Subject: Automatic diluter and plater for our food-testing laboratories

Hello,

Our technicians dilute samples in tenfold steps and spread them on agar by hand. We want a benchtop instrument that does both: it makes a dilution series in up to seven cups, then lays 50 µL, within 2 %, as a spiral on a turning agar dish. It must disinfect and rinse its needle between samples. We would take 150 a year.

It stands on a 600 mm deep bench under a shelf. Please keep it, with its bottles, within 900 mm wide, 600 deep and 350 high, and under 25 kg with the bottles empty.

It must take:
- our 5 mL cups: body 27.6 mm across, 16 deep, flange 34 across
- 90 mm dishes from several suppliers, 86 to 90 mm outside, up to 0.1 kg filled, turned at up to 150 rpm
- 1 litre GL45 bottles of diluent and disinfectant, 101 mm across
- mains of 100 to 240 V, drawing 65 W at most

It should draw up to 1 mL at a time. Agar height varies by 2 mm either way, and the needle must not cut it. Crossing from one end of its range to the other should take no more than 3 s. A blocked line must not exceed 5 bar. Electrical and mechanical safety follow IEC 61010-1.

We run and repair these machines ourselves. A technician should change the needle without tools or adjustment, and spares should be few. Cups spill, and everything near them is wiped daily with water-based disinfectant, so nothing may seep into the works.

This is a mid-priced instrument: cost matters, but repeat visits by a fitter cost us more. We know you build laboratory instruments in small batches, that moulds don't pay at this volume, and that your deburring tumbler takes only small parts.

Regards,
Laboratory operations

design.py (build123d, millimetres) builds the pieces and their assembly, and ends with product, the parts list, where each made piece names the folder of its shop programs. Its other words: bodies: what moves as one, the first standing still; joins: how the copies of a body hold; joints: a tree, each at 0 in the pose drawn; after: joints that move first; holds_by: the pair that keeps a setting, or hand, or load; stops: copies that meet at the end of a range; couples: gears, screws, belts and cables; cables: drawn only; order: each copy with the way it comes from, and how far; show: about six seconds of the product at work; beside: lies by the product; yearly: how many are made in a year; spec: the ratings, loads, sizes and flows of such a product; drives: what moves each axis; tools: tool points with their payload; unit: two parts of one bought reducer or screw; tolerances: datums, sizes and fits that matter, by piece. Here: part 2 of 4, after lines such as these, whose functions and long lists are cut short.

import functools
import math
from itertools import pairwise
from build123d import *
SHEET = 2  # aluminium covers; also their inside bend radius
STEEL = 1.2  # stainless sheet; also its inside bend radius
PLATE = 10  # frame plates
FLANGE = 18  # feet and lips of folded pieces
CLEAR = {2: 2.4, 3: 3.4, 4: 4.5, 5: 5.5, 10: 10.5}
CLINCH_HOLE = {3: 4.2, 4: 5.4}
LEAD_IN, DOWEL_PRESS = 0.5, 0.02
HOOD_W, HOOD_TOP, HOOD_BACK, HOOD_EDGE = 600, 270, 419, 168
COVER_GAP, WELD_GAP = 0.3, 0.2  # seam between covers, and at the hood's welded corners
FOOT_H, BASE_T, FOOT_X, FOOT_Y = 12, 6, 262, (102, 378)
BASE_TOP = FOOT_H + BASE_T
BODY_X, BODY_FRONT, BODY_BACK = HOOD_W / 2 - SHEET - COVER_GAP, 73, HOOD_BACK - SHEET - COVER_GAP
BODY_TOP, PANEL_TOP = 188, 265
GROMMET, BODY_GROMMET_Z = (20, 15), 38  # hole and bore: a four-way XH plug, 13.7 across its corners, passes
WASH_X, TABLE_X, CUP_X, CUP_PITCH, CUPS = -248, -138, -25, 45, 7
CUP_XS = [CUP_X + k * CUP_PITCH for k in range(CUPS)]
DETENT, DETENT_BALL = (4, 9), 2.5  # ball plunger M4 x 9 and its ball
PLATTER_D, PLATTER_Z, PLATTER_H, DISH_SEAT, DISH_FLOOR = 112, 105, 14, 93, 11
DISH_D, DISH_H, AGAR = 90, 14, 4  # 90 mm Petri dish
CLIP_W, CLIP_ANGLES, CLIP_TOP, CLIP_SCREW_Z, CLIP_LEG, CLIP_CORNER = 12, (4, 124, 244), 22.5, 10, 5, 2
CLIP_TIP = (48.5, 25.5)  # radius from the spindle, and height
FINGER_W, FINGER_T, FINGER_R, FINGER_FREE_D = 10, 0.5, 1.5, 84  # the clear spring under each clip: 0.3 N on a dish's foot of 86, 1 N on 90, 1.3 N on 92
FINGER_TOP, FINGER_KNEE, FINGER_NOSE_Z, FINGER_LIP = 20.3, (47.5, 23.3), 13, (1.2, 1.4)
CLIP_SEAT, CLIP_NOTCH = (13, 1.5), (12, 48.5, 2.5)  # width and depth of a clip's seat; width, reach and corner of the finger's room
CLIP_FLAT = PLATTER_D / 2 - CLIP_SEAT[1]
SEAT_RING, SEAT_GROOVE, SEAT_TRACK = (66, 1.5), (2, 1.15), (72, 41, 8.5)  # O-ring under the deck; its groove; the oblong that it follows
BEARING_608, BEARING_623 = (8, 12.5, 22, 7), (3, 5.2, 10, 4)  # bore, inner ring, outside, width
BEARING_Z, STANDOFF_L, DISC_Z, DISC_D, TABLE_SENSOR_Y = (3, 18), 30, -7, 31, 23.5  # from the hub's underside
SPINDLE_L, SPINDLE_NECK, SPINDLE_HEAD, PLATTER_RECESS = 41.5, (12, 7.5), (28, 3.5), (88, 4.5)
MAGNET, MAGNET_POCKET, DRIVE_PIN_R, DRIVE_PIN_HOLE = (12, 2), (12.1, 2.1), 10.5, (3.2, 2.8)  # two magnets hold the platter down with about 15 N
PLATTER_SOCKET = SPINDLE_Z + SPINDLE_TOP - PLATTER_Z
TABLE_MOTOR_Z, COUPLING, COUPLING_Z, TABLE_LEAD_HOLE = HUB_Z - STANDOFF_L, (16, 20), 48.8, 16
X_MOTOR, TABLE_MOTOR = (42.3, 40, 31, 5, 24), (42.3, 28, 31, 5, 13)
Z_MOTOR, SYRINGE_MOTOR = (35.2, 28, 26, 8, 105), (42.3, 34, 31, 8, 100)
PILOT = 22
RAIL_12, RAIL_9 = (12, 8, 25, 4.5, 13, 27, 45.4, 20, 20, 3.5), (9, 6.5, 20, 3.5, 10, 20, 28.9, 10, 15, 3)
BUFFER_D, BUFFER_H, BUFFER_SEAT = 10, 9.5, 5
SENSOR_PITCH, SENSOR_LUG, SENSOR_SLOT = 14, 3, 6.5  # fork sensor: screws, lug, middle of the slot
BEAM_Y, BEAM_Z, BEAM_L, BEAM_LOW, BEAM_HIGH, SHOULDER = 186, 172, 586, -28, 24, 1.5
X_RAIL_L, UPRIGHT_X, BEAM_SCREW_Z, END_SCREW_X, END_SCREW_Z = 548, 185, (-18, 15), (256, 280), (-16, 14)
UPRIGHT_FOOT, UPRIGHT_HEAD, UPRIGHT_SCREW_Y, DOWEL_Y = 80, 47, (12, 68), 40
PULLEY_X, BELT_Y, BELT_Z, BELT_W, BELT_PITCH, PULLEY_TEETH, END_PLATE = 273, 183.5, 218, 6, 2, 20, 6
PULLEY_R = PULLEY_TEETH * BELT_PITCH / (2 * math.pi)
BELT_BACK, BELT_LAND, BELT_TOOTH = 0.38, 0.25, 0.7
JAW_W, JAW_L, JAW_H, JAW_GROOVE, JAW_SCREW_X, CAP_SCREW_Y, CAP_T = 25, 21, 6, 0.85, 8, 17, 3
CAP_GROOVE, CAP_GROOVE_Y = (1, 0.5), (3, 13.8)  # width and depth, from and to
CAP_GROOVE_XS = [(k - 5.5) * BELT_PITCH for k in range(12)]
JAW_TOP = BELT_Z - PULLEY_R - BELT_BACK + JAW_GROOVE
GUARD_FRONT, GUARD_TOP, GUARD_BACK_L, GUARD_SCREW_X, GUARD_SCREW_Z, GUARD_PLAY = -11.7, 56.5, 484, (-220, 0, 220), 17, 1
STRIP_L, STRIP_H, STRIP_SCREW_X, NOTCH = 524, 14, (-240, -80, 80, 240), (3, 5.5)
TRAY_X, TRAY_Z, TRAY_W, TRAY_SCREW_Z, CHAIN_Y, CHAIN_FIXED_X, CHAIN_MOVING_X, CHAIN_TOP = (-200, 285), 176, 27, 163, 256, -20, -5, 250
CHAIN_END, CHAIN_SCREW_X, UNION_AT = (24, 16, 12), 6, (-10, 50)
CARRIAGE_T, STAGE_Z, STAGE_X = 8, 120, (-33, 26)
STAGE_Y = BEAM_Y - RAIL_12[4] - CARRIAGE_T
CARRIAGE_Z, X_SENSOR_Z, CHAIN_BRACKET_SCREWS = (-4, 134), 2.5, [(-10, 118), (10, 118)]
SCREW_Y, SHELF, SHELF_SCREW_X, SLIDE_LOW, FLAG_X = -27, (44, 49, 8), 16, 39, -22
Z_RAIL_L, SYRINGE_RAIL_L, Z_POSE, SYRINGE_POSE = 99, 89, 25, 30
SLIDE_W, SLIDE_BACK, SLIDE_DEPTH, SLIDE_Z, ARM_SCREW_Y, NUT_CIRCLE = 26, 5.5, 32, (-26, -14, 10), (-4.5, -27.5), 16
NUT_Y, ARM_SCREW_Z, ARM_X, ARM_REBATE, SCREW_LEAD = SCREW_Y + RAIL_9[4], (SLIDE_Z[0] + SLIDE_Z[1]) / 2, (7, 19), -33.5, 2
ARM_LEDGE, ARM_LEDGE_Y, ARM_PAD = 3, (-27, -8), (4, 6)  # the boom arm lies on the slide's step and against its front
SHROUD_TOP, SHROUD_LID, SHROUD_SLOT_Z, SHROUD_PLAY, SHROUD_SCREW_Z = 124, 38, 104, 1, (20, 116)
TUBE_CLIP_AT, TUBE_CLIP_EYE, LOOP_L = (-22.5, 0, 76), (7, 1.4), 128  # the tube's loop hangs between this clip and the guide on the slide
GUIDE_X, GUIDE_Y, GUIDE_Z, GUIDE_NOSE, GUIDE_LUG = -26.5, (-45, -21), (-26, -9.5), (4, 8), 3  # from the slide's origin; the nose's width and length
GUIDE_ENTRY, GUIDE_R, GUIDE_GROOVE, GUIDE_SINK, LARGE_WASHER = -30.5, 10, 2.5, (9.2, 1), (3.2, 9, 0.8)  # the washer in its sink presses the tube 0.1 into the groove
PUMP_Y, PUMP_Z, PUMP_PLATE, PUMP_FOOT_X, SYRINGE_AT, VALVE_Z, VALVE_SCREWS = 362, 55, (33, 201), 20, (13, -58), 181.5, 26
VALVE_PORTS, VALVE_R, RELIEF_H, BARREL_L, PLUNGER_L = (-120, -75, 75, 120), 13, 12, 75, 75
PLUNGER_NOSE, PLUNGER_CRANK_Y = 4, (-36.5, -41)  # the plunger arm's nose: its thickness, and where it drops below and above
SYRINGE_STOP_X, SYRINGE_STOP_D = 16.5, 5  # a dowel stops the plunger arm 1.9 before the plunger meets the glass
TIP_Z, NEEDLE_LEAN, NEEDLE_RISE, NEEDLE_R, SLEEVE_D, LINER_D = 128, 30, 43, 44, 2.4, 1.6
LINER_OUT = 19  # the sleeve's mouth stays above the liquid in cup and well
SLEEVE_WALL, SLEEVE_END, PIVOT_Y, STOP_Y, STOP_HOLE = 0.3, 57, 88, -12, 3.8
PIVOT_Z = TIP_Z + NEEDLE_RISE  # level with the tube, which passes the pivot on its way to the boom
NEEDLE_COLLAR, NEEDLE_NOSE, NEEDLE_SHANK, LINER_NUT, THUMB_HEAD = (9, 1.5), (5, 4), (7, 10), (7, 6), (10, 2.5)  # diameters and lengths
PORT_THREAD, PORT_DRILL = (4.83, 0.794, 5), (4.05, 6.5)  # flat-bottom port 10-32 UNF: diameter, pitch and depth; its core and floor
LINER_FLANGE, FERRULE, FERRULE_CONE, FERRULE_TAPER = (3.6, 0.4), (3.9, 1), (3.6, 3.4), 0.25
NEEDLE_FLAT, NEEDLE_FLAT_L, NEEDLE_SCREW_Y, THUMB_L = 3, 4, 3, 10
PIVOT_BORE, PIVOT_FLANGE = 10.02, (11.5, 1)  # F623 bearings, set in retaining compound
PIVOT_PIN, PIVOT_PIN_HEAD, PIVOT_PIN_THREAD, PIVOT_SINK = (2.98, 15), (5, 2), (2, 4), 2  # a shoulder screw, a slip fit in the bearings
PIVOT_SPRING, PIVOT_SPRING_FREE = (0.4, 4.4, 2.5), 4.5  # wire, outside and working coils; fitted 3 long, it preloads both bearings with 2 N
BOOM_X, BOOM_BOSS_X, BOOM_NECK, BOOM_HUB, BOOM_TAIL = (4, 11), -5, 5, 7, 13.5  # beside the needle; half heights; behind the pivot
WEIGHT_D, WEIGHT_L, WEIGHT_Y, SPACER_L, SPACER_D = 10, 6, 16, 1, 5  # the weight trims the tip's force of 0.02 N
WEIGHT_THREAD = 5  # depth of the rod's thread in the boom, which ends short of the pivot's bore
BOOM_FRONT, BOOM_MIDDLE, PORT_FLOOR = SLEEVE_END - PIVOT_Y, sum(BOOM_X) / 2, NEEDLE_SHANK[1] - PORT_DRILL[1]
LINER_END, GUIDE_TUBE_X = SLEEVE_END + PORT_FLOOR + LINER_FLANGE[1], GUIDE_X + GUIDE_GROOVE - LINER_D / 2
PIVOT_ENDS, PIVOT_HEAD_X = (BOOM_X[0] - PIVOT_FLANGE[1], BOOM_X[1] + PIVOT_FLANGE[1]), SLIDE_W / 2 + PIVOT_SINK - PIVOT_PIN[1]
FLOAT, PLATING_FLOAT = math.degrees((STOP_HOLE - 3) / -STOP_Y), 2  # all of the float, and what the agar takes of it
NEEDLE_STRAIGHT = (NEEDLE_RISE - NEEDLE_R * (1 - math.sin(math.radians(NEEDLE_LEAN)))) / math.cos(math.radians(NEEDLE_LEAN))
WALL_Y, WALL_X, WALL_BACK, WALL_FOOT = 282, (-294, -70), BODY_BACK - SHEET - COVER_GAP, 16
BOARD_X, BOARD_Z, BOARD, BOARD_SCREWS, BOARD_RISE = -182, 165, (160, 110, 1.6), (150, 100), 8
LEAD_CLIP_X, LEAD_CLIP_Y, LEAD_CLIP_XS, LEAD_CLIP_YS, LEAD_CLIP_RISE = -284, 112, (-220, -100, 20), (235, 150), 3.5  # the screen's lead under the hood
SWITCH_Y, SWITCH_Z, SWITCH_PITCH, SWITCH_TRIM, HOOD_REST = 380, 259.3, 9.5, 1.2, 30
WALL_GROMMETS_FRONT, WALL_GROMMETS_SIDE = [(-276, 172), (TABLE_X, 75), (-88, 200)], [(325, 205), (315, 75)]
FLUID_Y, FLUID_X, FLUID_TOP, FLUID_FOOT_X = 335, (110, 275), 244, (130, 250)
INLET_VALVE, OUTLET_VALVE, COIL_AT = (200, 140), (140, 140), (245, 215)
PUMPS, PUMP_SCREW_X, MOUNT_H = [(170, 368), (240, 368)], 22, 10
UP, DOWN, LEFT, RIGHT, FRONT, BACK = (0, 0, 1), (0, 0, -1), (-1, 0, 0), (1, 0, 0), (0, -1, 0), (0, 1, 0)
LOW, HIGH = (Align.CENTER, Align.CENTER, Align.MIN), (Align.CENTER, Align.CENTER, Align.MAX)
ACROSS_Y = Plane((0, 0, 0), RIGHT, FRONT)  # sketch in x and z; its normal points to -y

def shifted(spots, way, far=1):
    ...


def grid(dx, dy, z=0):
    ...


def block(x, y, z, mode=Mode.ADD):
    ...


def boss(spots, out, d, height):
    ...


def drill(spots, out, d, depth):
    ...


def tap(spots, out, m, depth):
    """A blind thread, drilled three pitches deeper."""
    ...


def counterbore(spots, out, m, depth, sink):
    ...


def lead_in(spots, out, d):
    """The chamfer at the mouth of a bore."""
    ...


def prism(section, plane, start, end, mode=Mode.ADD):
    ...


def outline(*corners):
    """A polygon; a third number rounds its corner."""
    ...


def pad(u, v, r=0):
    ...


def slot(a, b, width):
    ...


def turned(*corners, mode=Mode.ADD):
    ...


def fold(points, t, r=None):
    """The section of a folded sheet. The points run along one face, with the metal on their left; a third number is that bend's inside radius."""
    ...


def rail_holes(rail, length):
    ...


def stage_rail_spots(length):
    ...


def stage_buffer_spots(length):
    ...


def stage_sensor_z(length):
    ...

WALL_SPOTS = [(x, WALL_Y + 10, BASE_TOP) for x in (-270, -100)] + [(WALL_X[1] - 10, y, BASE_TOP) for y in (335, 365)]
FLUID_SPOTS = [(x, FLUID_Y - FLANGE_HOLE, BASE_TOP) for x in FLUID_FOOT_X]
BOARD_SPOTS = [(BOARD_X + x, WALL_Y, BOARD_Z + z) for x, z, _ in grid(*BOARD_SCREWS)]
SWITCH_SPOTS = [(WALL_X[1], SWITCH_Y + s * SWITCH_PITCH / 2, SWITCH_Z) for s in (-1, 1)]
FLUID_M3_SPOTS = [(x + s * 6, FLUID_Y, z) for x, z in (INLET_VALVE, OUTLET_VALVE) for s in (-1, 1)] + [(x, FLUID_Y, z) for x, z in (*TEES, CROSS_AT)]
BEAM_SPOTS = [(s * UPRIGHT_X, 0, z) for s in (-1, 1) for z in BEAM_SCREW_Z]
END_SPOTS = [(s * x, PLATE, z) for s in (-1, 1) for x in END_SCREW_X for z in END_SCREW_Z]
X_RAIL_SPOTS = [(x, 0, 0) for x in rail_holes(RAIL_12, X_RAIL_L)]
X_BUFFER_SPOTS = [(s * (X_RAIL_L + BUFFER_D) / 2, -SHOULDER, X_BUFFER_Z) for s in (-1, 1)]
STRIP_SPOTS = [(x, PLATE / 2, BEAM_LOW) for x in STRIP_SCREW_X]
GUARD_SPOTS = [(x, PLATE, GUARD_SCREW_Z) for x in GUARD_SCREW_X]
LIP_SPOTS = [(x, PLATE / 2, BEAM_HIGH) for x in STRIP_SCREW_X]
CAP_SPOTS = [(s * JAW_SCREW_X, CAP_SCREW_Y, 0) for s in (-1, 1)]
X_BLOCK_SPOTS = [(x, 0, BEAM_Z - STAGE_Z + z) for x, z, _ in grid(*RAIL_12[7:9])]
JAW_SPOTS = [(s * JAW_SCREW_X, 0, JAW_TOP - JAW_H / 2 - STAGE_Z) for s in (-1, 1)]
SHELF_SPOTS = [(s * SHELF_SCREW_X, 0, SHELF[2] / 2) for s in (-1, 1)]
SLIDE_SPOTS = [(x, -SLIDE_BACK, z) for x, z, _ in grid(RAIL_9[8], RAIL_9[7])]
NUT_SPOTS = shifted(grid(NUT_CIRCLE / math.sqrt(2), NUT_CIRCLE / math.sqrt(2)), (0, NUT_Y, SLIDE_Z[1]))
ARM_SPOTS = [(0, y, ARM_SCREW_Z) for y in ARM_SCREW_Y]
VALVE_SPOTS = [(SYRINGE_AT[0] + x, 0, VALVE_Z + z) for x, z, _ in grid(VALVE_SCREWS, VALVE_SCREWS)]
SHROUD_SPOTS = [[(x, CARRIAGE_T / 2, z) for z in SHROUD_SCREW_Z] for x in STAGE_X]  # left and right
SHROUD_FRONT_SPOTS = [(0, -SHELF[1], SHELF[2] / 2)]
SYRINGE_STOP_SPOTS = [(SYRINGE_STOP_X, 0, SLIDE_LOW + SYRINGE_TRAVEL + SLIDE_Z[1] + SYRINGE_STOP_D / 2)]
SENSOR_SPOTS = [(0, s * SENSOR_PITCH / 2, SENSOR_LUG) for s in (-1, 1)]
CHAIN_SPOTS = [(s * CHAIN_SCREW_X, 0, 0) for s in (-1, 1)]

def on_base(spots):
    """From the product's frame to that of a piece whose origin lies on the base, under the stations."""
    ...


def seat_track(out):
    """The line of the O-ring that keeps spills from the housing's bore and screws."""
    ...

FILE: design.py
def make_platter():
    """Origin at the lower edge of its skirt. Its floor is closed, and it lifts off the spindle to be disinfected; a pin drives it."""
    r, (recess, web), socket = PLATTER_D / 2, PLATTER_RECESS, SPINDLE_HEAD[0] / 2
    (notch, reach, corner), (width, depth) = CLIP_NOTCH, CLIP_SEAT
    with BuildPart() as platter:
        turned((0, PLATTER_SOCKET), (socket, PLATTER_SOCKET), (socket, web + LEAD_IN), (socket + LEAD_IN, web), (recess / 2, web), (recess / 2, 0), (r - 0.5, 0), (r, 0.5), (r, PLATTER_H - 1), (r - 1, PLATTER_H),
               (DISH_SEAT / 2 + 1, PLATTER_H), (DISH_SEAT / 2, PLATTER_H - 1), (DISH_SEAT / 2, DISH_FLOOR), (0, DISH_FLOOR))
        drill([(0, 0, PLATTER_SOCKET)], DOWN, *MAGNET_POCKET)
        drill([(DRIVE_PIN_R, 0, PLATTER_SOCKET)], DOWN, *DRIVE_PIN_HOLE)
        for angle in CLIP_ANGLES:
            way = Vector(RIGHT).rotate(Axis.Z, angle)
            radial = Plane((0, 0, 0), way, UP)
            prism(pad((CLIP_FLAT, PLATTER_D), (-width / 2, width / 2), depth), radial, 0, PLATTER_H, Mode.SUBTRACT)
            prism(pad((FINGER_FREE_D / 2 - corner, reach), (-notch / 2, notch / 2), corner), radial, DISH_FLOOR, PLATTER_H, Mode.SUBTRACT)
            tap([way * CLIP_FLAT + Vector(0, 0, CLIP_SCREW_Z)], way, 2, 4.2)
    return platter.part


def from_clip_screw(*points):
    return [(r - CLIP_FLAT, z - CLIP_SCREW_Z) for r, z in points]


def finger_line():
    """Foot, corner, knee, nose and lip of a finger, as it sits on a dish of 90."""
    back, nose = CLIP_FLAT + FINGER_T, DISH_D / 2 - FINGER_T / 2
    return from_clip_screw((back, CLIP_SCREW_Z - CLIP_LEG), (back, FINGER_TOP), FINGER_KNEE, (nose, FINGER_NOSE_Z), (nose + FINGER_LIP[0], FINGER_NOSE_Z - FINGER_LIP[1]))


def make_clip_finger():
    """Origin at its screw. The whole hook springs, and its slanting tongue leads the dish in."""
    with BuildPart() as finger:
        prism(fold(finger_line(), FINGER_T, FINGER_R), ACROSS_Y, -FINGER_W / 2, FINGER_W / 2)
        drill([(FINGER_T, 0, 0)], RIGHT, CLEAR[2], FINGER_T)
    return finger.part


def make_dish_clip():
    """Origin at its screw. A stout hook with round corners, sunk in the platter's side: it clamps the finger and roofs it over."""
    face = CLIP_FLAT + FINGER_T + STEEL
    with BuildPart() as clip:
        prism(fold(from_clip_screw((face, CLIP_SCREW_Z - CLIP_LEG), (face, CLIP_TOP), CLIP_TIP), STEEL), ACROSS_Y, -CLIP_W / 2, CLIP_W / 2)
        ends = clip.edges().filter_by(GeomType.LINE).filter_by(lambda edge: abs(edge.length - STEEL) < 0.01)
        fillet(ends, CLIP_CORNER)
        drill([(FINGER_T + STEEL, 0, 0)], RIGHT, CLEAR[2], STEEL)
    return clip.part


# X axis

def make_beam():
    """Origin in the middle of the rail's seat."""
    half = BEAM_L / 2
    with BuildPart() as beam:
        block((-half, half), (0, PLATE), (BEAM_LOW, BEAM_HIGH))
        block((-half, half), (-SHOULDER, 0), (BEAM_LOW, -RAIL_12[0] / 2))
        drill(X_RAIL_SPOTS, FRONT, 3, PLATE)
        drill(X_BUFFER_SPOTS, FRONT, 3, PLATE + SHOULDER)
        drill(GUARD_SPOTS, BACK, 3, PLATE)
        drill(END_SPOTS, BACK, 4, PLATE + SHOULDER)
        counterbore(shifted(BEAM_SPOTS, FRONT, SHOULDER), FRONT, 5, PLATE + SHOULDER, 5 + SHOULDER)
        tap(STRIP_SPOTS, DOWN, 3, 6)
        tap(LIP_SPOTS, UP, 3, 6)
    return beam.part


def end_plate_spots(side):
    return [(side * (x - PULLEY_X), 0, BEAM_Z + z - BELT_Z) for x in END_SCREW_X for z in END_SCREW_Z]


def make_motor_plate():
    """Origin on the pulley's axis."""
    with BuildPart() as plate:
        prism(pad((-22, 26), (-70, 22), 4), ACROSS_Y, -END_PLATE, 0)
        drill([(0, 0, 0)], FRONT, PILOT + 0.1, END_PLATE)
        lead_in([(0, END_PLATE, 0)], BACK, PILOT + 0.1)
        counterbore([(x, 0, z) for x, z, _ in grid(X_MOTOR[2], X_MOTOR[2])], FRONT, 3, END_PLATE, 2)
        drill(end_plate_spots(-1), FRONT, CLEAR[4], END_PLATE)
    return plate.part


def make_tensioner():
    """Origin on the idler's axis. The slots give 3 mm each way."""
    with BuildPart() as plate:
        prism(pad((-26, 18), (-70, 10), 4), ACROSS_Y, -END_PLATE, 0)
        for x, _, z in end_plate_spots(1):
            prism(slot((x - 3, z), (x + 3, z), CLEAR[4]), ACROSS_Y, -END_PLATE, 0, Mode.SUBTRACT)
        drill([(0, 0, 0)], FRONT, 5, END_PLATE)
    return plate.part


def make_position_strip():
    """Origin as the beam's. One notch for each station."""
    face, low = SENSOR_SLOT - RAIL_12[4] - STEEL / 2, BEAM_LOW - STRIP_H
    with BuildPart() as strip:
        prism(fold([(PLATE - 1, BEAM_LOW), (face, BEAM_LOW), (face, low)], STEEL), Plane.YZ, -STRIP_L / 2, STRIP_L / 2)
        for x in (WASH_X, TABLE_X, *CUP_XS):
            block((x - NOTCH[0] / 2, x + NOTCH[0] / 2), (face, face + STEEL), (low, low + NOTCH[1]), Mode.SUBTRACT)
        drill(STRIP_SPOTS, UP, CLEAR[3], STEEL)
    return strip.part


def stage_holes(length, thick):
    """What both stage plates carry: rail, lower buffer, home sensor and motor shelf."""
    sensor = [(FLAG_X + s * SENSOR_PITCH / 2, 0, stage_sensor_z(length)) for s in (-1, 1)]
    drill(stage_rail_spots(length) + stage_buffer_spots(length)[:1] + sensor, FRONT, 3, thick)
    counterbore(shifted(SHELF_SPOTS, BACK, thick), BACK, 3, thick, thick - 5)


def make_carriage_plate():
    with BuildPart() as plate:
        prism(pad(STAGE_X, CARRIAGE_Z, 4), ACROSS_Y, -CARRIAGE_T, 0)
        stage_holes(Z_RAIL_L, CARRIAGE_T)
        counterbore(X_BLOCK_SPOTS + JAW_SPOTS, FRONT, 3, CARRIAGE_T, 3)
        drill([(s * SENSOR_PITCH / 2, 0, X_SENSOR_Z) for s in (-1, 1)] + [(x, 0, z) for x, z in CHAIN_BRACKET_SCREWS], FRONT, 3, CARRIAGE_T)
        drill([stage_buffer_spots(Z_RAIL_L)[1], TUBE_CLIP_AT], FRONT, 3, CARRIAGE_T)
        for spots, way in zip(SHROUD_SPOTS, (LEFT, RIGHT)):
            tap(spots, way, 3, 6)
    return plate.part


def make_belt_jaw():
    """Origin on the carriage plate's back, at the jaw's top."""
    middle = BELT_Y - STAGE_Y - CARRIAGE_T
    with BuildPart() as jaw:
        block((-JAW_W / 2, JAW_W / 2), (0, JAW_L), (-JAW_H, 0))
        block((-JAW_W, JAW_W), (middle - BELT_W / 2 - 0.3, middle + BELT_W / 2 + 0.3), (-JAW_GROOVE, 0), Mode.SUBTRACT)
        drill(CAP_SPOTS, UP, 3, JAW_H)
        tap([(s * JAW_SCREW_X, 0, -JAW_H / 2) for s in (-1, 1)], FRONT, 3, 6)
    return jaw.part


def make_belt_cap():
    """Its grooves take six teeth of each end of the belt."""
    with BuildPart() as cap:
        prism(pad((-JAW_W / 2, JAW_W / 2), (4.5, JAW_L), 2), Plane.XY, 0, CAP_T)
        for x in CAP_GROOVE_XS:
            prism(slot((x, CAP_GROOVE_Y[0]), (x, CAP_GROOVE_Y[1]), CAP_GROOVE[0]), Plane.XY, 0, CAP_GROOVE[1], Mode.SUBTRACT)
        drill(CAP_SPOTS, DOWN, CLEAR[3], CAP_T)
    return cap.part


def make_belt_guard():
    """Origin as the beam's. Guard and lip leave a slot for the jaw, too narrow for a finger."""
    back, front = PLATE + STEEL, [(GUARD_FRONT, GUARD_TOP), (GUARD_FRONT, JAW_TOP + GUARD_PLAY - BEAM_Z)]
    with BuildPart() as guard:
        prism(fold([(back - 2 * STEEL, GUARD_TOP), *front], STEEL), Plane.YZ, -BEAM_L / 2, BEAM_L / 2)
        prism(fold([(back, GUARD_SCREW_Z - 5), (back, GUARD_TOP), *front], STEEL), Plane.YZ, -GUARD_BACK_L / 2, GUARD_BACK_L / 2)
        for x in (-UPRIGHT_X, UPRIGHT_X):
            block((x - PLATE / 2 - 1, x + PLATE / 2 + 1), (PLATE, back), (0, BEAM_HIGH + 1), Mode.SUBTRACT)
        drill(GUARD_SPOTS, FRONT, CLEAR[3], STEEL)
    return guard.part


def make_guard_lip():
    """Origin as the beam's."""
    with BuildPart() as lip:
        prism(fold([(GUARD_FRONT, JAW_TOP - JAW_H - GUARD_PLAY - BEAM_Z), (GUARD_FRONT, BEAM_HIGH), (PLATE - 0.5, BEAM_HIGH)], STEEL), Plane.YZ, -BEAM_L / 2, BEAM_L / 2)
        drill(LIP_SPOTS, DOWN, CLEAR[3], STEEL)
    return lip.part


def make_chain_tray():
    """Origin at the uprights' back edge, on the tray's floor."""
    with BuildPart() as tray:
        prism(fold([(TRAY_W, 12), (TRAY_W, 0), (0, 0), (0, -20)], STEEL), Plane.YZ, *TRAY_X)
        drill([(s * UPRIGHT_X, 0, TRAY_SCREW_Z - TRAY_Z) for s in (-1, 1)], FRONT, CLEAR[4], STEEL)
        drill(shifted(CHAIN_SPOTS, (CHAIN_FIXED_X, CHAIN_Y - BEAM_Y - PLATE - UPRIGHT_HEAD, 0)), UP, CLINCH_HOLE[3], STEEL)
    return tray.part


def make_chain_bracket():
    """Origin as the carriage plate's."""
    top, reach = CHAIN_TOP - STAGE_Z, CHAIN_Y - STAGE_Y
    with BuildPart() as bracket:
        prism(fold([(reach + 10, top), (CARRIAGE_T, top), (CARRIAGE_T, top - FLANGE)], STEEL), Plane.YZ, -20, 16)
        drill([(x, CARRIAGE_T, z) for x, z in CHAIN_BRACKET_SCREWS], FRONT, CLEAR[3], STEEL)
        drill(shifted(CHAIN_SPOTS, (CHAIN_MOVING_X, reach, top)), UP, CLINCH_HOLE[3], STEEL)
        drill([(*UNION_AT, top)], UP, CLEAR[3], STEEL)
    return bracket.part


# Screw stages

def make_motor_shelf():
    """Its slots take a NEMA 14 or a NEMA 17 flange."""
    width, depth, t = SHELF
    with BuildPart() as shelf:
        prism(outline((-width / 2, 0), (-width / 2, -depth, 4), (width / 2, -depth, 4), (width / 2, 0)), Plane.XY, 0, t)
        drill([(0, SCREW_Y, t)], UP, PILOT + 0.1, t)
        lead_in([(0, SCREW_Y, 0)], DOWN, PILOT + 0.1)
        for a, b in zip(grid(Z_MOTOR[2], Z_MOTOR[2]), grid(SYRINGE_MOTOR[2], SYRINGE_MOTOR[2])):
            prism(slot((a[0], a[1] + SCREW_Y), (b[0], b[1] + SCREW_Y), CLEAR[3]), Plane.XY, 0, t, Mode.SUBTRACT)
        tap(SHELF_SPOTS, BACK, 3, 6)
        tap(SHROUD_FRONT_SPOTS, FRONT, 3, 6)
    return shelf.part


def make_slide():
    """Origin on the middle of the rail block."""
    half, (low, step, top) = SLIDE_W / 2, SLIDE_Z
    with BuildPart() as slide:
        block((-half, half), (-SLIDE_DEPTH, 0), (low, step))
        block((-half, half), (-SLIDE_BACK, 0), (step, top))
        drill([(0, NUT_Y, step)], UP, 10.4, step - low)
        drill(NUT_SPOTS, UP, CLEAR[3], step - low)
        drill(SLIDE_SPOTS, FRONT, CLEAR[3], SLIDE_BACK)
        for way in (LEFT, RIGHT):
            tap(shifted(ARM_SPOTS, way, half), way, 3, 8)
    return slide.part


def make_flag():
    """Origin as the slide's."""
    face = RAIL_9[4] - SENSOR_SLOT + STEEL / 2
    with BuildPart() as flag:
        prism(fold([(-SLIDE_W / 2, -SLIDE_DEPTH), (-SLIDE_W / 2, face), (FLAG_X - 4, face)], STEEL), Plane.XY, ARM_SCREW_Z - 5, ARM_SCREW_Z + 5)
        drill(shifted(ARM_SPOTS, LEFT, SLIDE_W / 2), RIGHT, CLEAR[3], STEEL)
    return flag.part


PIVOT_ON_SLIDE = (PIVOT_Y - STAGE_Y + RAIL_9[4], PIVOT_Z - STAGE_Z - SLIDE_LOW - Z_POSE)


def make_boom_arm():
    """Origin as the slide's. A ledge and a pad locate it on the slide."""
    (y, z), (low, step, _), side = PIVOT_ON_SLIDE, SLIDE_Z, SLIDE_W / 2
    front, under, top = y + STOP_Y - 5, z - BOOM_NECK, z + 6
    with BuildPart() as bar:
        prism(outline((-1, top), (front, top, 3), (front, under, 3), (-48, under, 6), (-41, low, 6), (-1, low)), Plane.YZ, side, ARM_X[1])
        block((side - ARM_LEDGE, side), ARM_LEDGE_Y, (step, top))
        block((side - ARM_LEDGE, side), (-SLIDE_DEPTH - ARM_PAD[0], -SLIDE_DEPTH), (low, low + ARM_PAD[1]))
        drill(shifted(ARM_SPOTS, RIGHT, ARM_X[1]), RIGHT, CLEAR[3], ARM_X[1])
        drill([(ARM_X[1], y, z)], RIGHT, PIVOT_PIN_THREAD[0], ARM_X[1])
        drill([(side, y, z)], LEFT, BEARING_623[0] + 0.1, PIVOT_SINK)  # the pivot pin's shoulder bottoms here, and stands square on the floor
        drill([(ARM_X[1], y + STOP_Y, z)], RIGHT, 3 - DOWEL_PRESS, ARM_X[1])
    return bar.part


def guide_line():
    """y and z of the tube in its guide: up, round a quarter of a circle, and forward at the pivot's height."""
    centre = Vector(GUIDE_ENTRY - GUIDE_R, PIVOT_ON_SLIDE[1] - GUIDE_R)
    return [Vector(GUIDE_ENTRY, GUIDE_Z[0]), *[centre + Vector(GUIDE_R, 0).rotate(Axis.Z, angle) for angle in (0, 45, 90)], Vector(GUIDE_Y[0], PIVOT_ON_SLIDE[1])]


def guide_groove():
    entry, *bend, _ = guide_line()
    with BuildSketch() as groove:
        with BuildLine() as line:
            Line(entry - Vector(0, LINER_D), bend[0])
            ThreePointArc(*bend)
        SlotArc(line.wire(), LINER_D)
    return groove.sketch


def make_tube_guide():
    """Origin as the slide's. It lies on the flag, a lug against the slide's front clocks it, and an eye in its nose leads the tube out through the shroud."""
    (front, back), (width, length), flag = GUIDE_Y, GUIDE_NOSE, -SLIDE_W / 2 - STEEL
    inner = GUIDE_LUG - SLIDE_W / 2
    with BuildPart() as guide:
        prism(pad(GUIDE_Y, GUIDE_Z, 2), Plane.YZ, GUIDE_X, inner)
        block((flag, inner), (-SLIDE_DEPTH, back), GUIDE_Z, Mode.SUBTRACT)
        block((GUIDE_X + width, inner), (front, front + length), GUIDE_Z, Mode.SUBTRACT)
        prism(guide_groove(), Plane.YZ, GUIDE_X, GUIDE_X + GUIDE_GROOVE, Mode.SUBTRACT)
        drill([(GUIDE_X, ARM_SCREW_Y[1], ARM_SCREW_Z)], LEFT, CLEAR[3], flag - GUIDE_X)
        drill([(GUIDE_X, ARM_SCREW_Y[1], ARM_SCREW_Z)], LEFT, *GUIDE_SINK)
        drill([(GUIDE_TUBE_X, front, PIVOT_ON_SLIDE[1])], FRONT, LINER_D + 0.1, GUIDE_ENTRY - GUIDE_R - front)
    return guide.part


def make_lift_shroud():
    """Origin as the carriage plate's. Shuts in screw, slide and the tube's loop. Its slots are too narrow for a finger, and open below, so that it goes on over the boom arm."""
    (left, right), front, bend = STAGE_X, -SHELF[1], 2 * STEEL
    with BuildPart() as shroud:
        prism(fold([(right, CARRIAGE_T), (right, front), (left, front), (left, CARRIAGE_T)], STEEL), Plane.XY, 0, SHROUD_TOP - bend)
        prism(fold([(front, SHROUD_TOP - 2 * bend), (front, SHROUD_TOP), (front + SHROUD_LID, SHROUD_TOP)], STEEL), Plane.YZ, left + bend, right - bend)
        for a, b in ((SLIDE_W / 2, ARM_X[1]), (GUIDE_X, GUIDE_X + GUIDE_NOSE[0])):
            prism(slot(((a + b) / 2, 0), ((a + b) / 2, SHROUD_SLOT_Z), b - a + 2 * SHROUD_PLAY), ACROSS_Y, -front, STEEL - front, Mode.SUBTRACT)
        for spots, inward in zip((*SHROUD_SPOTS, SHROUD_FRONT_SPOTS), (RIGHT, LEFT, BACK)):
            drill(spots, inward, CLEAR[3], STEEL)
    return shroud.part


def make_plunger_arm():
    """Origin as the slide's. Its nose drops beyond the motor shelf."""
    y, (low, top, _), (below, above) = SYRINGE_AT[1] + RAIL_9[4], SLIDE_Z, PLUNGER_CRANK_Y
    under = low - PLUNGER_NOSE
    with BuildPart() as bar:
        prism(outline((-1, top, 1), (above, top, 1), (above, low, 3), (y - 5, low, 1), (y - 5, under, 1), (below, under, 0.5), (below, low, 3), (-1, low, 1)), Plane.YZ, *ARM_X)
        block((ARM_X[0], SLIDE_W / 2), (ARM_REBATE, 0), (low, top), Mode.SUBTRACT)
        drill(shifted(ARM_SPOTS, RIGHT, ARM_X[1]), RIGHT, CLEAR[3], ARM_X[1])
        drill([(SYRINGE_AT[0], y, low)], UP, CLEAR[3], PLUNGER_NOSE)
    return bar.part


def make_pump_plate():
    (half, top), low = PUMP_PLATE, BASE_TOP - PUMP_Z
    with BuildPart() as plate:
        prism(outline((-half, low), (half, low), (half, top, 4), (-8, top, 4), (-half, 120, 8)), ACROSS_Y, -PLATE, 0)
        stage_holes(SYRINGE_RAIL_L, PLATE)
        drill(SYRINGE_STOP_SPOTS, FRONT, SYRINGE_STOP_D - DOWEL_PRESS, PLATE)
        counterbore(shifted(VALVE_SPOTS, BACK, PLATE), BACK, 3, PLATE, PLATE - 5)
        tap([(s * PUMP_FOOT_X, PLATE / 2, low) for s in (-1, 1)], DOWN, 5, 12)
    return plate.part

# Needle and boom

def make_boom():
    """Origin where the needle's axis meets the pivot's. The stop pin stands in a wider hole, whose two sides end the float."""
    (left, right), (shank, length) = BOOM_X, NEEDLE_SHANK
    side = [(BOOM_FRONT, BOOM_NECK), (-9, BOOM_NECK, 4), (-4, BOOM_HUB, 4), (BOOM_TAIL, BOOM_HUB, 1)]
    with BuildPart() as boom:
        prism(outline(*side, *[(y, -z, *r) for y, z, *r in reversed(side)]), Plane.YZ, left, right)
        block((BOOM_BOSS_X, left), (BOOM_FRONT, BOOM_FRONT + length), (-BOOM_NECK, BOOM_NECK))
        drill([(right, 0, 0)], RIGHT, PIVOT_BORE, right - left)
        lead_in([(left, 0, 0)], LEFT, PIVOT_BORE)
        lead_in([(right, 0, 0)], RIGHT, PIVOT_BORE)
        drill([(right, STOP_Y, (3 - STOP_HOLE) / 2)], RIGHT, STOP_HOLE, right - left)
        drill([(0, BOOM_FRONT, 0)], FRONT, shank, length)
        drill([(right, BOOM_FRONT + NEEDLE_SCREW_Y, 0)], RIGHT, 3, right)
        tap([(BOOM_MIDDLE, BOOM_TAIL, 0)], BACK, 3, WEIGHT_THREAD)
    return boom.part


def make_needle_hub():
    """Origin on the shoulder that stops against the boom; the thumb screw's flat clocks it. The sleeve is silver-brazed into the nose in a jig.
    The port is the union with the tube: its nut presses the ferrule on the liner's flange, and that on the floor. Hub, sleeve and liner come off to the front as one stylus."""
    (collar, t), (nose, seat_l), (shank, length) = NEEDLE_COLLAR, NEEDLE_NOSE, NEEDLE_SHANK
    r = shank / 2 - 0.02
    with BuildPart() as hub:
        turned((0, -seat_l), (nose / 2, -seat_l), (nose / 2, -t), (collar / 2, -t), (collar / 2, 0), (r, 0), (r, length - LEAD_IN), (r - LEAD_IN, length), (0, length))
        drill([(0, 0, -seat_l)], DOWN, SLEEVE_D + 0.1, seat_l)
        drill([(0, 0, 0)], DOWN, LINER_D + 0.1, length)
        drill([(0, 0, length)], UP, *PORT_DRILL)
        drill([(0, 0, length)], UP, PORT_THREAD[0], PORT_THREAD[2])
        block((NEEDLE_FLAT, r), (-r, r), (NEEDLE_SCREW_Y - NEEDLE_FLAT_L / 2, NEEDLE_SCREW_Y + NEEDLE_FLAT_L / 2), Mode.SUBTRACT)
    return hub.part


def make_pivot_spacer():
    with BuildPart() as spacer:
        boss([(0, 0, 0)], UP, SPACER_D, SPACER_L)
        Hole(1.6)
    return spacer.part


def make_pivot_spring():
    """Stands between the pivot pin's head and the left inner ring, and takes up whatever the boom's width strays by."""
    wire, outside, _ = PIVOT_SPRING
    with BuildPart() as spring:
        boss([(0, 0, 0)], UP, outside, PIVOT_ENDS[0] - PIVOT_HEAD_X)
        Hole(outside / 2 - wire)
    return spring.part


def make_counterweight():
    r = WEIGHT_D / 2
    with BuildPart() as weight:
        turned((1.5, 0), (r - 0.5, 0), (r, 0.5), (r, WEIGHT_L - 0.5), (r - 0.5, WEIGHT_L), (1.5, WEIGHT_L))
    return weight.part


def needle_tube(outside, bore, start, end):
    """Origin at the tip. The needle leans back, and bends until it is level."""
    way = Vector(0, math.sin(math.radians(NEEDLE_LEAN)), math.cos(math.radians(NEEDLE_LEAN)))
    level = Vector(0, way.Y * NEEDLE_STRAIGHT + NEEDLE_R * way.Z, NEEDLE_RISE)
    with BuildPart() as tube:
        with BuildLine():
            Line(way * start, way * NEEDLE_STRAIGHT)
            TangentArc(way * NEEDLE_STRAIGHT, level, tangent=way)
            Line(level, (0, end, NEEDLE_RISE))
        with BuildSketch(Plane(way * start, RIGHT, way)):
            Circle(outside / 2)
            Circle(bore / 2, mode=Mode.SUBTRACT)
        sweep()
    return tube.part


def make_needle_sleeve():
    return needle_tube(SLEEVE_D, SLEEVE_D - 2 * SLEEVE_WALL, LINER_OUT, SLEEVE_END)


def make_needle_liner():
    """Its flange sets how far it stands out. It is heat-set to the sleeve's bend, and its tip is then bevelled in a jig to lie flat on the agar."""
    with BuildPart() as liner:
        add(needle_tube(LINER_D, LINER_D / 2, -LINER_D, LINER_END))
        split(bisect_by=Plane.XY.rotated((PLATING_FLOAT, 0, 0)))
        boss([(0, LINER_END, NEEDLE_RISE)], FRONT, *LINER_FLANGE)
        drill([(0, LINER_END, NEEDLE_RISE)], BACK, LINER_D / 2, LINER_FLANGE[1])
    return liner.part


# Rear bay

def make_splash_wall():
    (left, right), bend = WALL_X, 2 * STEEL
    with BuildPart() as wall:
        prism(fold([(left, WALL_Y), (right, WALL_Y), (right, WALL_BACK)], STEEL), Plane.XY, bend, PANEL_TOP - BASE_TOP)
        prism(fold([(WALL_Y, 2 * bend), (WALL_Y, 0), (WALL_Y + WALL_FOOT, 0)], STEEL), Plane.YZ, left + 16, right - 4)
        prism(fold([(right - WALL_FOOT, 0), (right, 0), (right, 2 * bend)], STEEL), ACROSS_Y, FLANGE + 2 - BODY_BACK, -WALL_Y - WALL_FOOT - 2)
        prism(outline((WALL_BACK - 3, bend), (WALL_BACK, bend), (WALL_BACK, bend + 3)), Plane.YZ, right - STEEL, right, Mode.SUBTRACT)  # clears the bend of the rear panel's foot
        drill(on_base(WALL_SPOTS), DOWN, CLEAR[4], STEEL)
        drill(on_base(BOARD_SPOTS), FRONT, CLINCH_HOLE[3], STEEL)
        prism(pad((SWITCH_Y - HOOD_REST / 2, SWITCH_Y + HOOD_REST / 2), (SWITCH_Z - BASE_TOP, HOOD_TOP - SHEET - COVER_GAP - BASE_TOP), 1), Plane.YZ, right - STEEL, right)  # stops the hood before it crushes the switch
        for _, y, z in on_base(SWITCH_SPOTS):  # slots to set the switching point
            prism(slot((y, z - SWITCH_TRIM), (y, z + SWITCH_TRIM), CLEAR[2]), Plane.YZ, right - STEEL, right, Mode.SUBTRACT)
        drill(on_base([(x, WALL_Y, z) for x, z in WALL_GROMMETS_FRONT]), FRONT, GROMMET[0], STEEL)
        drill(on_base([(right, y, z) for y, z in WALL_GROMMETS_SIDE]), RIGHT, GROMMET[0], STEEL)
    return wall.part


def make_fluid_panel():
    with BuildPart() as panel:
        prism(fold([(FLUID_Y - FLANGE, 0), (FLUID_Y, 0), (FLUID_Y, FLUID_TOP - BASE_TOP)], SHEET), Plane.YZ, *FLUID_X)
        drill(on_base(FLUID_SPOTS), DOWN, CLEAR[4], SHEET)
        drill(on_base(FLUID_M3_SPOTS), BACK, CLEAR[3], SHEET)
        drill(on_base([(COIL_AT[0], FLUID_Y, COIL_AT[1])]), BACK, CLEAR[4], SHEET)
    return panel.part


def make_controller_board():
    with BuildPart() as board:
        Box(*BOARD, align=LOW)
        drill(grid(*BOARD_SCREWS), DOWN, 3.2, BOARD[2])
    return board.part


# Standard parts

def hexagon(across):
    with BuildSketch() as sketch:
        RegularPolygon(across / 2, 6, major_radius=False)
    return sketch.sketch


@functools.cache
def make_standard(name):
    """A screw, nut, pin, magnet or insert, by its standard and size."""
    kind, size = name.split()
    m, length = (*map(float, size.lstrip("M").split("x")), 0)[:2]
    r, tip = m / 2, 0.12 * m
    shank = [(0, -length), (r - tip, -length), (r, tip - length)]
    with BuildPart() as part:
        if kind == "ISO4762":
            head, key = {2: (1.9, 1.5), 3: (2.75, 2.5), 4: (3.5, 3), 5: (4.25, 4)}[m]
            turned(*shank, (r, 0), (head, 0), (head, 0.9 * m), (head - 0.1 * m, m), (0, m))
            prism(hexagon(key), Plane.XY, 0.45 * m, m, Mode.SUBTRACT)
        elif kind in ("ISO7380", "ISO7045"):
            head, high, key = {2: (2, 1.6, 1.3), 3: (2.85, 1.65, 2), 4: (3.8, 2.2, 2.5), 5: (4.75, 2.75, 3)}[m]
            turned(*shank, (r, 0), (head, 0), (head, 0.15 * high), (0.85 * head, 0.55 * high), (0.47 * head, high), (0, high))
            prism(hexagon(key), Plane.XY, 0.4 * high, high, Mode.SUBTRACT)
        elif kind == "ISO10642":
            turned(*shank, (r, -0.62 * m), (1.12 * m, 0), (0, 0))
            prism(hexagon(2), Plane.XY, -0.44 * m, 0, Mode.SUBTRACT)
        elif kind in ("ISO4026", "ROD"):
            turned(*shank, (r, 0), (0, 0))
            if kind == "ISO4026":
                prism(hexagon(r), Plane.XY, -0.39 * length, 0, Mode.SUBTRACT)
        elif kind == "ISO2338":
            turned((0, 0), (0.8 * r, 0), (r, 0.2 * r), (r, length - 0.2 * r), (0.8 * r, length), (0, length))
        elif kind in ("ISO4032", "ISO4035"):
            prism(hexagon({2: 4, 3: 5.5, 4: 7, 10: 16}[m]), Plane.XY, 0, m * (0.8 if kind == "ISO4032" else 0.5))
            Hole(r)
        elif kind == "CLINCH":
            body, high = {3: (3.15, 1.5), 4: (3.95, 2)}[m]
            turned((r, -0.9), (CLINCH_HOLE[m] / 2, -0.9), (CLINCH_HOLE[m] / 2, 0), (body, 0), (body, high), (r, high))
        elif kind == "STANDOFF":
            turned((r, 0), (CLINCH_HOLE[m] / 2, 0), (CLINCH_HOLE[m] / 2, length), (r, length))
        elif kind == "STUD":
            turned((0, 0), (r, 0), (r, length - tip), (r - tip, length), (0, length))
        elif kind == "MAGNET":
            turned((0, 0), (r - 0.15, 0), (r, 0.15), (r, length - 0.15), (r - 0.15, length), (0, length))
        elif kind == "INSERT":
            turned((r, -length), (r + 0.5, -length), (r + 0.5, 0), (r, 0))
    return part.part


@functools.cache
def make_ring(bore, outside, width):
    """A bearing's ring, a spacer, a washer or a rubber buffer."""
    with BuildPart() as ring:
        Cylinder(outside / 2, width, align=LOW)
        Hole(bore / 2)
    return ring.part


def make_inner_ring(bearing):
    return make_ring(bearing[0], bearing[1], bearing[3])


def make_outer_ring(bearing):
    return make_ring(bearing[1] + 0.5, bearing[2], bearing[3])


def make_flanged_ring():
    """Outer ring of a pivot bearing; origin on the flange's outer face."""
    with BuildPart() as ring:
        add(make_outer_ring(BEARING_623))
        add(make_ring(BEARING_623[2], *PIVOT_FLANGE))
    return ring.part


def make_circlip(bore, outside, t, gap):
    with BuildPart() as clip:
        add(make_ring(bore, outside, t))
        block((-gap / 2, gap / 2), (-outside, 0), (0, t), Mode.SUBTRACT)
    return clip.part


def make_o_ring(bore, cord):
    with BuildPart() as ring:
        Torus((bore + cord) / 2, cord / 2)
    return ring.part


def make_seat_ring():
    """A round O-ring as it lies in its oblong groove."""
    with BuildPart() as ring:
        with BuildSketch(ACROSS_Y):
            with Locations((SEAT_TRACK[0] / 2, 0)):
                Circle(SEAT_RING[1] / 2)
        sweep(path=seat_track(0).wire())
    return ring.part


def make_detent():
    """A ball plunger's body; origin on its mouth."""
    (m, length), r = DETENT, DETENT_BALL / 2
    with BuildPart() as body:
        turned((0, -length), (m / 2, -length), (m / 2, -0.3), (m / 2 - 0.3, 0), (r, 0), (r, -0.6 * length), (0, -0.6 * length))
        block((-m, m), (-0.3, 0.3), (-length, 0.7 - length), Mode.SUBTRACT)
    return body.part


def make_detent_ball():
    with BuildPart() as ball:
        Sphere(DETENT_BALL / 2)
    return ball.part


def make_v_ring():
    with BuildPart() as ring:
        turned((5.75, 1.6), (6.6, 1.6), (9, 0), (9.5, 0.4), (7.2, 2.2), (7.75, 2.2), (7.75, 4.5), (5.75, 4.5))
    return ring.part


def make_buffer():
    with BuildPart() as buffer:
        turned((1.6, 0), (BUFFER_D / 2, 0), (BUFFER_D / 2, BUFFER_H), (3, BUFFER_H), (3, BUFFER_SEAT), (1.6, BUFFER_SEAT))
    return buffer.part


def make_foot():
    with BuildPart() as foot:
        turned((2.65, 0), (2.65, -3.4), (5.5, -3.4), (5.5, -FOOT_H), (10.5, -FOOT_H, 1.2), (12.5, 0))
    return foot.part


@functools.cache
def make_grommet(hole, bore, t):
    lip = hole / 2 + 1.5
    with BuildPart() as grommet:
        turned((bore / 2, -t - 2), (lip, -t - 2, 0.8), (lip, -t), (hole / 2, -t), (hole / 2, 0), (lip, 0), (lip, 2, 0.8), (bore / 2, 2))
    return grommet.part


def make_standoff():
    with BuildPart() as standoff:
        prism(hexagon(5.5), Plane.XY, 0, STANDOFF_L)
        boss([(0, 0, 0)], DOWN, 3, 4)
        drill([(0, 0, STANDOFF_L)], UP, 3, 7)
    return standoff.part


# Bought units

def motor_square(motor):
    with BuildSketch() as square:
        Rectangle(motor[0], motor[0])
        chamfer(square.vertices(), 0.1 * motor[0])
    return square.sketch


def make_motor_caps(motor):
    """Origin on the flange; the lead's socket lies at -y."""
    side, length, pitch, shaft, _ = motor
    with BuildPart() as caps:
        prism(motor_square(motor), Plane.XY, -8, 0)
        prism(motor_square(motor), Plane.XY, -length, 9 - length)
        boss([(0, 0, 0)], UP, PILOT, 2)
        drill([(0, 0, 2)], UP, shaft + 0.2, 10)
        drill([(0, 0, 9 - length)], UP, shaft + 0.2, 7)
        drill(grid(pitch, pitch), UP, 3, 4.5)
        drill(grid(pitch, pitch, -length), DOWN, 5.5, 1.2)
        block((-8, 8), (-side / 2 - 5, -side / 2), (2 - length, 8 - length))
    return caps.part


def make_motor_stator(motor):
    with BuildPart() as stator:
        prism(motor_square(motor), Plane.XY, 9 - motor[1], -8)
        Hole(0.31 * motor[0] + 0.15)
    return stator.part


def make_motor_rotor(motor):
    """The rotor with its D shaft, or with its lead screw."""
    side, length, _, shaft, reach = motor
    with BuildPart() as rotor:
        turned((0, 2.2 - length), (shaft / 2, 2.2 - length), (shaft / 2, 9.2 - length), (0.31 * side, 9.2 - length), (0.31 * side, -8.2), (shaft / 2, -8.2), (shaft / 2, reach - 0.5), (shaft / 2 - 0.5, reach), (0, reach))
        if shaft == 5:
            block((2, shaft), (-shaft, shaft), (max(reach - 15, 3), reach), Mode.SUBTRACT)
    return rotor.part


def make_lead_nut():
    """Tr8 flanged nut; origin on the face that carries the slide."""
    with BuildPart() as nut:
        turned((4.05, -5), (5.1, -5), (5.1, -3.5), (10.9, -3.5), (10.9, 0), (5.1, 0), (5.1, 9.5), (4.6, 10), (4.05, 10))
        drill(grid(NUT_CIRCLE / math.sqrt(2), NUT_CIRCLE / math.sqrt(2)), UP, 3, 3.5)
    return nut.part


def rail_section(rail, play):
    w, h = rail[0] / 2 + play, rail[1]
    side = [(w, -play), (w, 0.45 * h), (w - 0.9, 0.58 * h), (w - 0.9, 0.68 * h), (w, 0.8 * h), (w, h + play)]
    return outline(*side, *[(-y, z) for y, z in reversed(side)])


def make_rail(rail, length):
    with BuildPart() as bar:
        prism(rail_section(rail, 0), Plane.YZ, -length / 2, length / 2)
        spots = [(x, 0, rail[1]) for x in rail_holes(rail, length)]
        drill(spots, UP, 3.5, rail[1])
        drill(spots, UP, 6, rail[3])
    return bar.part


def make_rail_block(rail):
    top, width, length, along, across, deep = rail[4:]
    with BuildPart() as carriage:
        block((-0.35 * length, 0.35 * length), (-width / 2, width / 2), (top / 4.5, top))
        block((-length / 2, length / 2), (0.4 - width / 2, width / 2 - 0.4), (top / 4.5, top - 0.5))  # end caps with wipers
        prism(rail_section(rail, 0.1), Plane.YZ, -length, length, Mode.SUBTRACT)
        drill(grid(along, across, top), UP, 3, deep)
    return carriage.part


def toothed_wheel(z):
    """GT2 teeth, 7 wide from z, between two flanges."""
    with BuildSketch() as teeth:
        Circle(PULLEY_R - BELT_LAND)
        with PolarLocations(PULLEY_R - BELT_LAND, PULLEY_TEETH, 180 / PULLEY_TEETH):
            Rectangle(2 * BELT_TOOTH + 0.1, 1.25, mode=Mode.SUBTRACT)
    prism(teeth.sketch, Plane.XY, z, z + 7)
    boss([(0, 0, z)], DOWN, 16, 0.8)
    boss([(0, 0, z + 7)], UP, 16, 0.8)


def make_drive_pulley():
    with BuildPart() as pulley:
        Cylinder(8, 7.5, align=LOW)
        toothed_wheel(8)
        Hole(2.5)
        for way in (RIGHT, BACK):
            drill(shifted([(0, 0, 3.5)], way, 8), way, 3, 8)
    return pulley.part


def make_idler():
    with BuildPart() as idler:
        toothed_wheel(1)
        Hole(3.6)
    return idler.part


def make_belt():
    """Origin on the drive pulley."""
    run, round_end = 2 * PULLEY_X, math.pi * PULLEY_R

    def along(s, out):
        half, s = divmod(s, run + round_end)
        turn, r = max(s - run, 0) / PULLEY_R, PULLEY_R + out
        x, y = min(s, run) + r * math.sin(turn), r * math.cos(turn)
        return (run - x, -y) if half else (x, y)

    tooth = [(-0.6, 0), (-0.35, BELT_TOOTH), (0.35, BELT_TOOTH), (0.6, 0)]
    count = round(2 * (run + round_end) / BELT_PITCH)
    with BuildPart() as belt:
        prism(slot((0, 0), (run, 0), 2 * (PULLEY_R + BELT_BACK)), Plane.XY, -BELT_W / 2, BELT_W / 2)
        inside = [along((k + 0.5) * BELT_PITCH + u, -BELT_LAND - depth) for k in range(count) for u, depth in tooth]
        prism(Face(Wire.make_polygon(inside)), Plane.XY, -BELT_W, BELT_W, Mode.SUBTRACT)
    return belt.part


def make_coupling():
    d, length = COUPLING
    with BuildPart() as coupling:
        turned((2.5, 0), (d / 2, 0), (d / 2, length), (4, length), (4, length / 2 + 0.4), (2.5, length / 2 + 0.4))
        for z in (7.5, 9, 10.5, 12):  # the helical cut
            turned((d / 2 - 2, z), (d / 2, z), (d / 2, z + 0.5), (d / 2 - 2, z + 0.5), mode=Mode.SUBTRACT)
        drill([(d / 2, 0, z) for z in (4, length - 4)], RIGHT, 3, d / 2)
    return coupling.part


def make_fork_sensor():
    """Origin between its screws; the slot opens toward +x."""
    with BuildPart() as sensor:
        block((-3.5, 3.5), (-10, 10), (0, SENSOR_LUG))
        block((-3.5, 14), (-3.5, 3.5), (0, 2 * SENSOR_SLOT))
        block((6.5, 14), (-3.5, 3.5), (SENSOR_SLOT - 2.5, SENSOR_SLOT + 2.5), Mode.SUBTRACT)
        drill(SENSOR_SPOTS, UP, 3.2, SENSOR_LUG)
    return sensor.part


def make_chain_end():
    length, width, high = CHAIN_END
    with BuildPart() as link:
        prism(outline((-length / 2, 0), (length / 2, 0), (length / 2, high, 4), (-length / 2, high, 4)), ACROSS_Y, -width / 2, width / 2)
        block((-length, length), (2 - width / 2, width / 2 - 2), (2, high), Mode.SUBTRACT)
        drill(CHAIN_SPOTS, DOWN, 3.2, 2)
    return link.part


def make_syringe_barrel():
    """Origin at the valve's port, 1/4-28; a bore of 4.61 gives 1 mL over 60 mm."""
    with BuildPart() as barrel:
        turned((0.5, 5), (3.175, 5), (3.175, 0), (6, 0), (6, -6), (4.5, -6), (4.5, 4 - BARREL_L), (5.5, 4 - BARREL_L), (5.5, -BARREL_L), (2.305, -BARREL_L), (2.305, -6.5), (0.5, -6))
    return barrel.part


def make_syringe_plunger():
    with BuildPart() as plunger:
        turned((0, 0), (4, 0), (4, 6), (1.6, 6), (1.6, PLUNGER_L - 5), (2.285, PLUNGER_L - 5), (2.285, PLUNGER_L), (0, PLUNGER_L))
        drill([(0, 0, 0)], DOWN, 3, 5)
    return plunger.part


def valve_way(angle):
    return Vector(math.sin(math.radians(angle)), math.cos(math.radians(angle)), 0)


def make_selector_valve():
    """Origin on its mounting face: geared stepper, open cage with the index disc, head with the ports; the syringe hangs at -y."""
    ports = -SYRINGE_AT[1]
    with BuildPart() as valve:
        prism(pad((-17, 17), (-17, 17), 3), Plane.XY, 0, 26)
        for s in (-1, 1):
            block((s * 12, s * 15), (-6, 6), (26, 37))
        block((-15, 15), (-VALVE_R, VALVE_R), (37, 40))
        boss([(0, 0, 40)], UP, 2 * VALVE_R, ports - 28)
        block((-6, 6), (-VALVE_R, 0), (ports - 6, ports + 6))
        for angle in VALVE_PORTS:
            way = valve_way(angle)
            boss([Vector(0, 0, ports) + way * 10], way, 7, 12)  # 1/4-28 nut
            drill([Vector(0, 0, ports) + way * 22], way, 1.6, 22)
        drill([(0, -VALVE_R, ports)], FRONT, 6.35, 5)
        drill([(0, -VALVE_R, ports)], FRONT, 1, VALVE_R)
        drill([(0, 0, ports + 6)], UP, 8.1, ports - 14)
        drill(grid(VALVE_SCREWS, VALVE_SCREWS), DOWN, 3, 6)
    return valve.part


def make_valve_rotor():
    ports = -SYRINGE_AT[1]
    with BuildPart() as rotor:
        turned((0, 20.1), (4, 20.1), (4, 31), (11, 31), (11, 32), (4, 32), (4, ports + 5.9), (0, ports + 5.9))
        for angle in VALVE_PORTS:
            drill([Vector(0, 0, 32) + valve_way(angle) * 9], UP, 1.5, 1)
        drill([Vector(0, 0, ports) + valve_way(VALVE_PORTS[0]) * 4], valve_way(VALVE_PORTS[0]), 1.6, 4)
    return rotor.part


def port_nuts(spots, out):
    """1/4-28 flat-bottom ports with their nuts, for tube of 1.6 or 3.2."""
    boss(spots, out, 7, 8)
    drill(shifted(spots, out, 8), out, 1.6, 10)


def make_pump():
    with BuildPart() as pump:
        prism(pad((-28, 28), (-12, 12), 5), Plane.XY, 0, 2)
        boss([(0, 0, 2)], UP, 26, 34)
        prism(pad((-15, 15), (-15, 15), 3), Plane.XY, 36, 56)
        port_nuts([(-8, 0, 56), (8, 0, 56)], UP)
        drill([(s * PUMP_SCREW_X, 0, 0) for s in (-1, 1)], DOWN, CLEAR[4], 2)
    return pump.part


def make_rubber_mount():
    with BuildPart() as mount:
        boss([(0, 0, 0)], UP, 10, MOUNT_H)
        boss([(0, 0, 0)], DOWN, 4, BASE_T)
        drill([(0, 0, MOUNT_H)], UP, 4, 6.5)
    return mount.part


def make_isolation_valve(three_way=False):
    with BuildPart() as valve:
        block((-10, 10), (-12, 12), (0, 16))
        boss([(0, 0, 16)], UP, 19, 26)
        port_nuts([(0, 12, 9)], BACK)
        port_nuts([(0, -12, 9)], FRONT)
        if three_way:
            port_nuts([(10, 0, 9)], RIGHT)
        drill([(-6, 0, 0), (6, 0, 0)], DOWN, 3, 5)
    return valve.part


def make_fitting(*ways):
    """A union, a tee or a cross."""
    with BuildPart() as fitting:
        block((-7, 7), (-7, 7), (0, 13))
        for way in ways:
            port_nuts(shifted([(0, 0, 9)], way, 7), way)
        drill([(0, 0, 0)], DOWN, 3, 5)
    return fitting.part


def make_relief_valve():
    """Origin at the selector's port, 1/4-28; the syringe screws in below. All that the syringe moves runs straight through it,
    past a diaphragm that lies flush in the bore."""
    half = RELIEF_H / 2
    with BuildPart() as valve:
        block((-half, half), (-half, half), (-RELIEF_H, 0))
        boss([(0, 0, 0)], UP, 6.35, 5)
        boss([(0, -half, -half)], FRONT, 11, 13)  # cap over the spring
        port_nuts([(0, half, -half)], BACK)  # outlet
        drill([(0, 0, -RELIEF_H)], DOWN, 6.35, 5)
        drill([(0, 0, 5)], UP, 1, RELIEF_H + 5)
    return valve.part


def knurl(d, z, length):
    with Locations((0, 0, z)):
        with PolarLocations(d / 2, round(2.4 * d)):
            Box(0.6, 0.6, length, rotation=(0, 0, 45), align=LOW, mode=Mode.SUBTRACT)


def ferrule_radius(z):
    """Of the ferrule's cone, so far along the needle hub."""
    return FERRULE_CONE[0] / 2 - FERRULE_TAPER * (z - PORT_FLOOR - LINER_FLANGE[1] - FERRULE[1])


def make_ferrule():
    """Origin as the needle hub's."""
    face, r = PORT_FLOOR + LINER_FLANGE[1], FERRULE[0] / 2
    base, apex = face + FERRULE[1], face + FERRULE[1] + FERRULE_CONE[1]
    with BuildPart() as ferrule:
        turned((LINER_D / 2, face), (r, face), (r, base), (ferrule_radius(base), base), (ferrule_radius(apex), apex), (LINER_D / 2, apex))
    return ferrule.part


def make_liner_nut():
    """Origin as the needle hub's. Its hollow cone bears on the ferrule's."""
    (m, pitch, depth), (head, length), end, bore = PORT_THREAD, LINER_NUT, NEEDLE_SHANK[1], LINER_D / 2 + 0.05
    nose = end - depth + 1.5 * pitch
    throat = nose + (ferrule_radius(nose) - bore) / FERRULE_TAPER
    with BuildPart() as nut:
        turned((ferrule_radius(nose), nose), (m / 2 - 0.4, nose), (m / 2, nose + 0.4), (m / 2, end + 1), (head / 2, end + 1), (head / 2, end + length), (bore, end + length), (bore, throat))
        knurl(head, end + 1, length - 1)
    return nut.part


def make_thumb_screw():
    """M3; origin under its head."""
    head, high = THUMB_HEAD
    with BuildPart() as screw:
        turned((0, -THUMB_L), (1.2, -THUMB_L), (1.5, 0.3 - THUMB_L), (1.5, 0), (head / 2, 0), (head / 2, high), (0, high))
        knurl(head, 0, high)
    return screw.part


def make_pivot_pin():
    """Origin under its head."""
    (d, length), (head, high), (m, threaded) = PIVOT_PIN, PIVOT_PIN_HEAD, PIVOT_PIN_THREAD
    with BuildPart() as pin:
        turned((0, -length - threaded), (m / 2 - 0.25, -length - threaded), (m / 2, 0.25 - length - threaded), (m / 2, -length), (d / 2, -length), (d / 2, 0), (head / 2, 0), (head / 2, high - 0.3), (head / 2 - 0.3, high), (0, high))
        prism(hexagon(2), Plane.XY, 0.6, high, Mode.SUBTRACT)
    return pin.part


def make_tube_clip():
    """Origin at its screw; the tube runs along y."""
    x, z = TUBE_CLIP_EYE
    with BuildPart() as clip:
        block((-3.2, x), (-3, 3), (0, 1.2))
        boss([(x, -3, z)], BACK, 2 * z, 6)
        drill([(x, 3, z)], BACK, LINER_D, 6)
        drill([(0, 0, 0)], DOWN, CLEAR[3], 1.2)
    return clip.part


def make_lead_clip():
    """Origin on its adhesive face; the lead runs along y."""
    with BuildPart() as clip:
        block((-6, 6), (-6, 6), (0, 1.5))
        block((-3, 3), (-3, 3), (0, LEAD_CLIP_RISE + 2.5))
        drill([(0, 3, LEAD_CLIP_RISE)], BACK, 4, 6)
        block((-1.5, 1.5), (-3, 3), (LEAD_CLIP_RISE, LEAD_CLIP_RISE + 2.5), Mode.SUBTRACT)
    return clip.part


def make_holding_coil():
    with BuildPart() as coil:
        turned((0, 0), (23, 0), (23, 2), (20.8, 2), (20.8, 41), (23, 41), (23, 43), (16, 43), (16, 9), (0, 9))
        drill([(0, 0, 0)], DOWN, 4, 7)
    return coil.part


def make_bulkhead():
    with BuildPart() as union:
        prism(hexagon(14), Plane.XY, 0, 4)
        turned((0, -17), (3.5, -17), (3.5, -10), (5, -10), (5, 0), (1.8, 0), (1.8, 12), (0, 12))
        Hole(0.8)
    return union.part
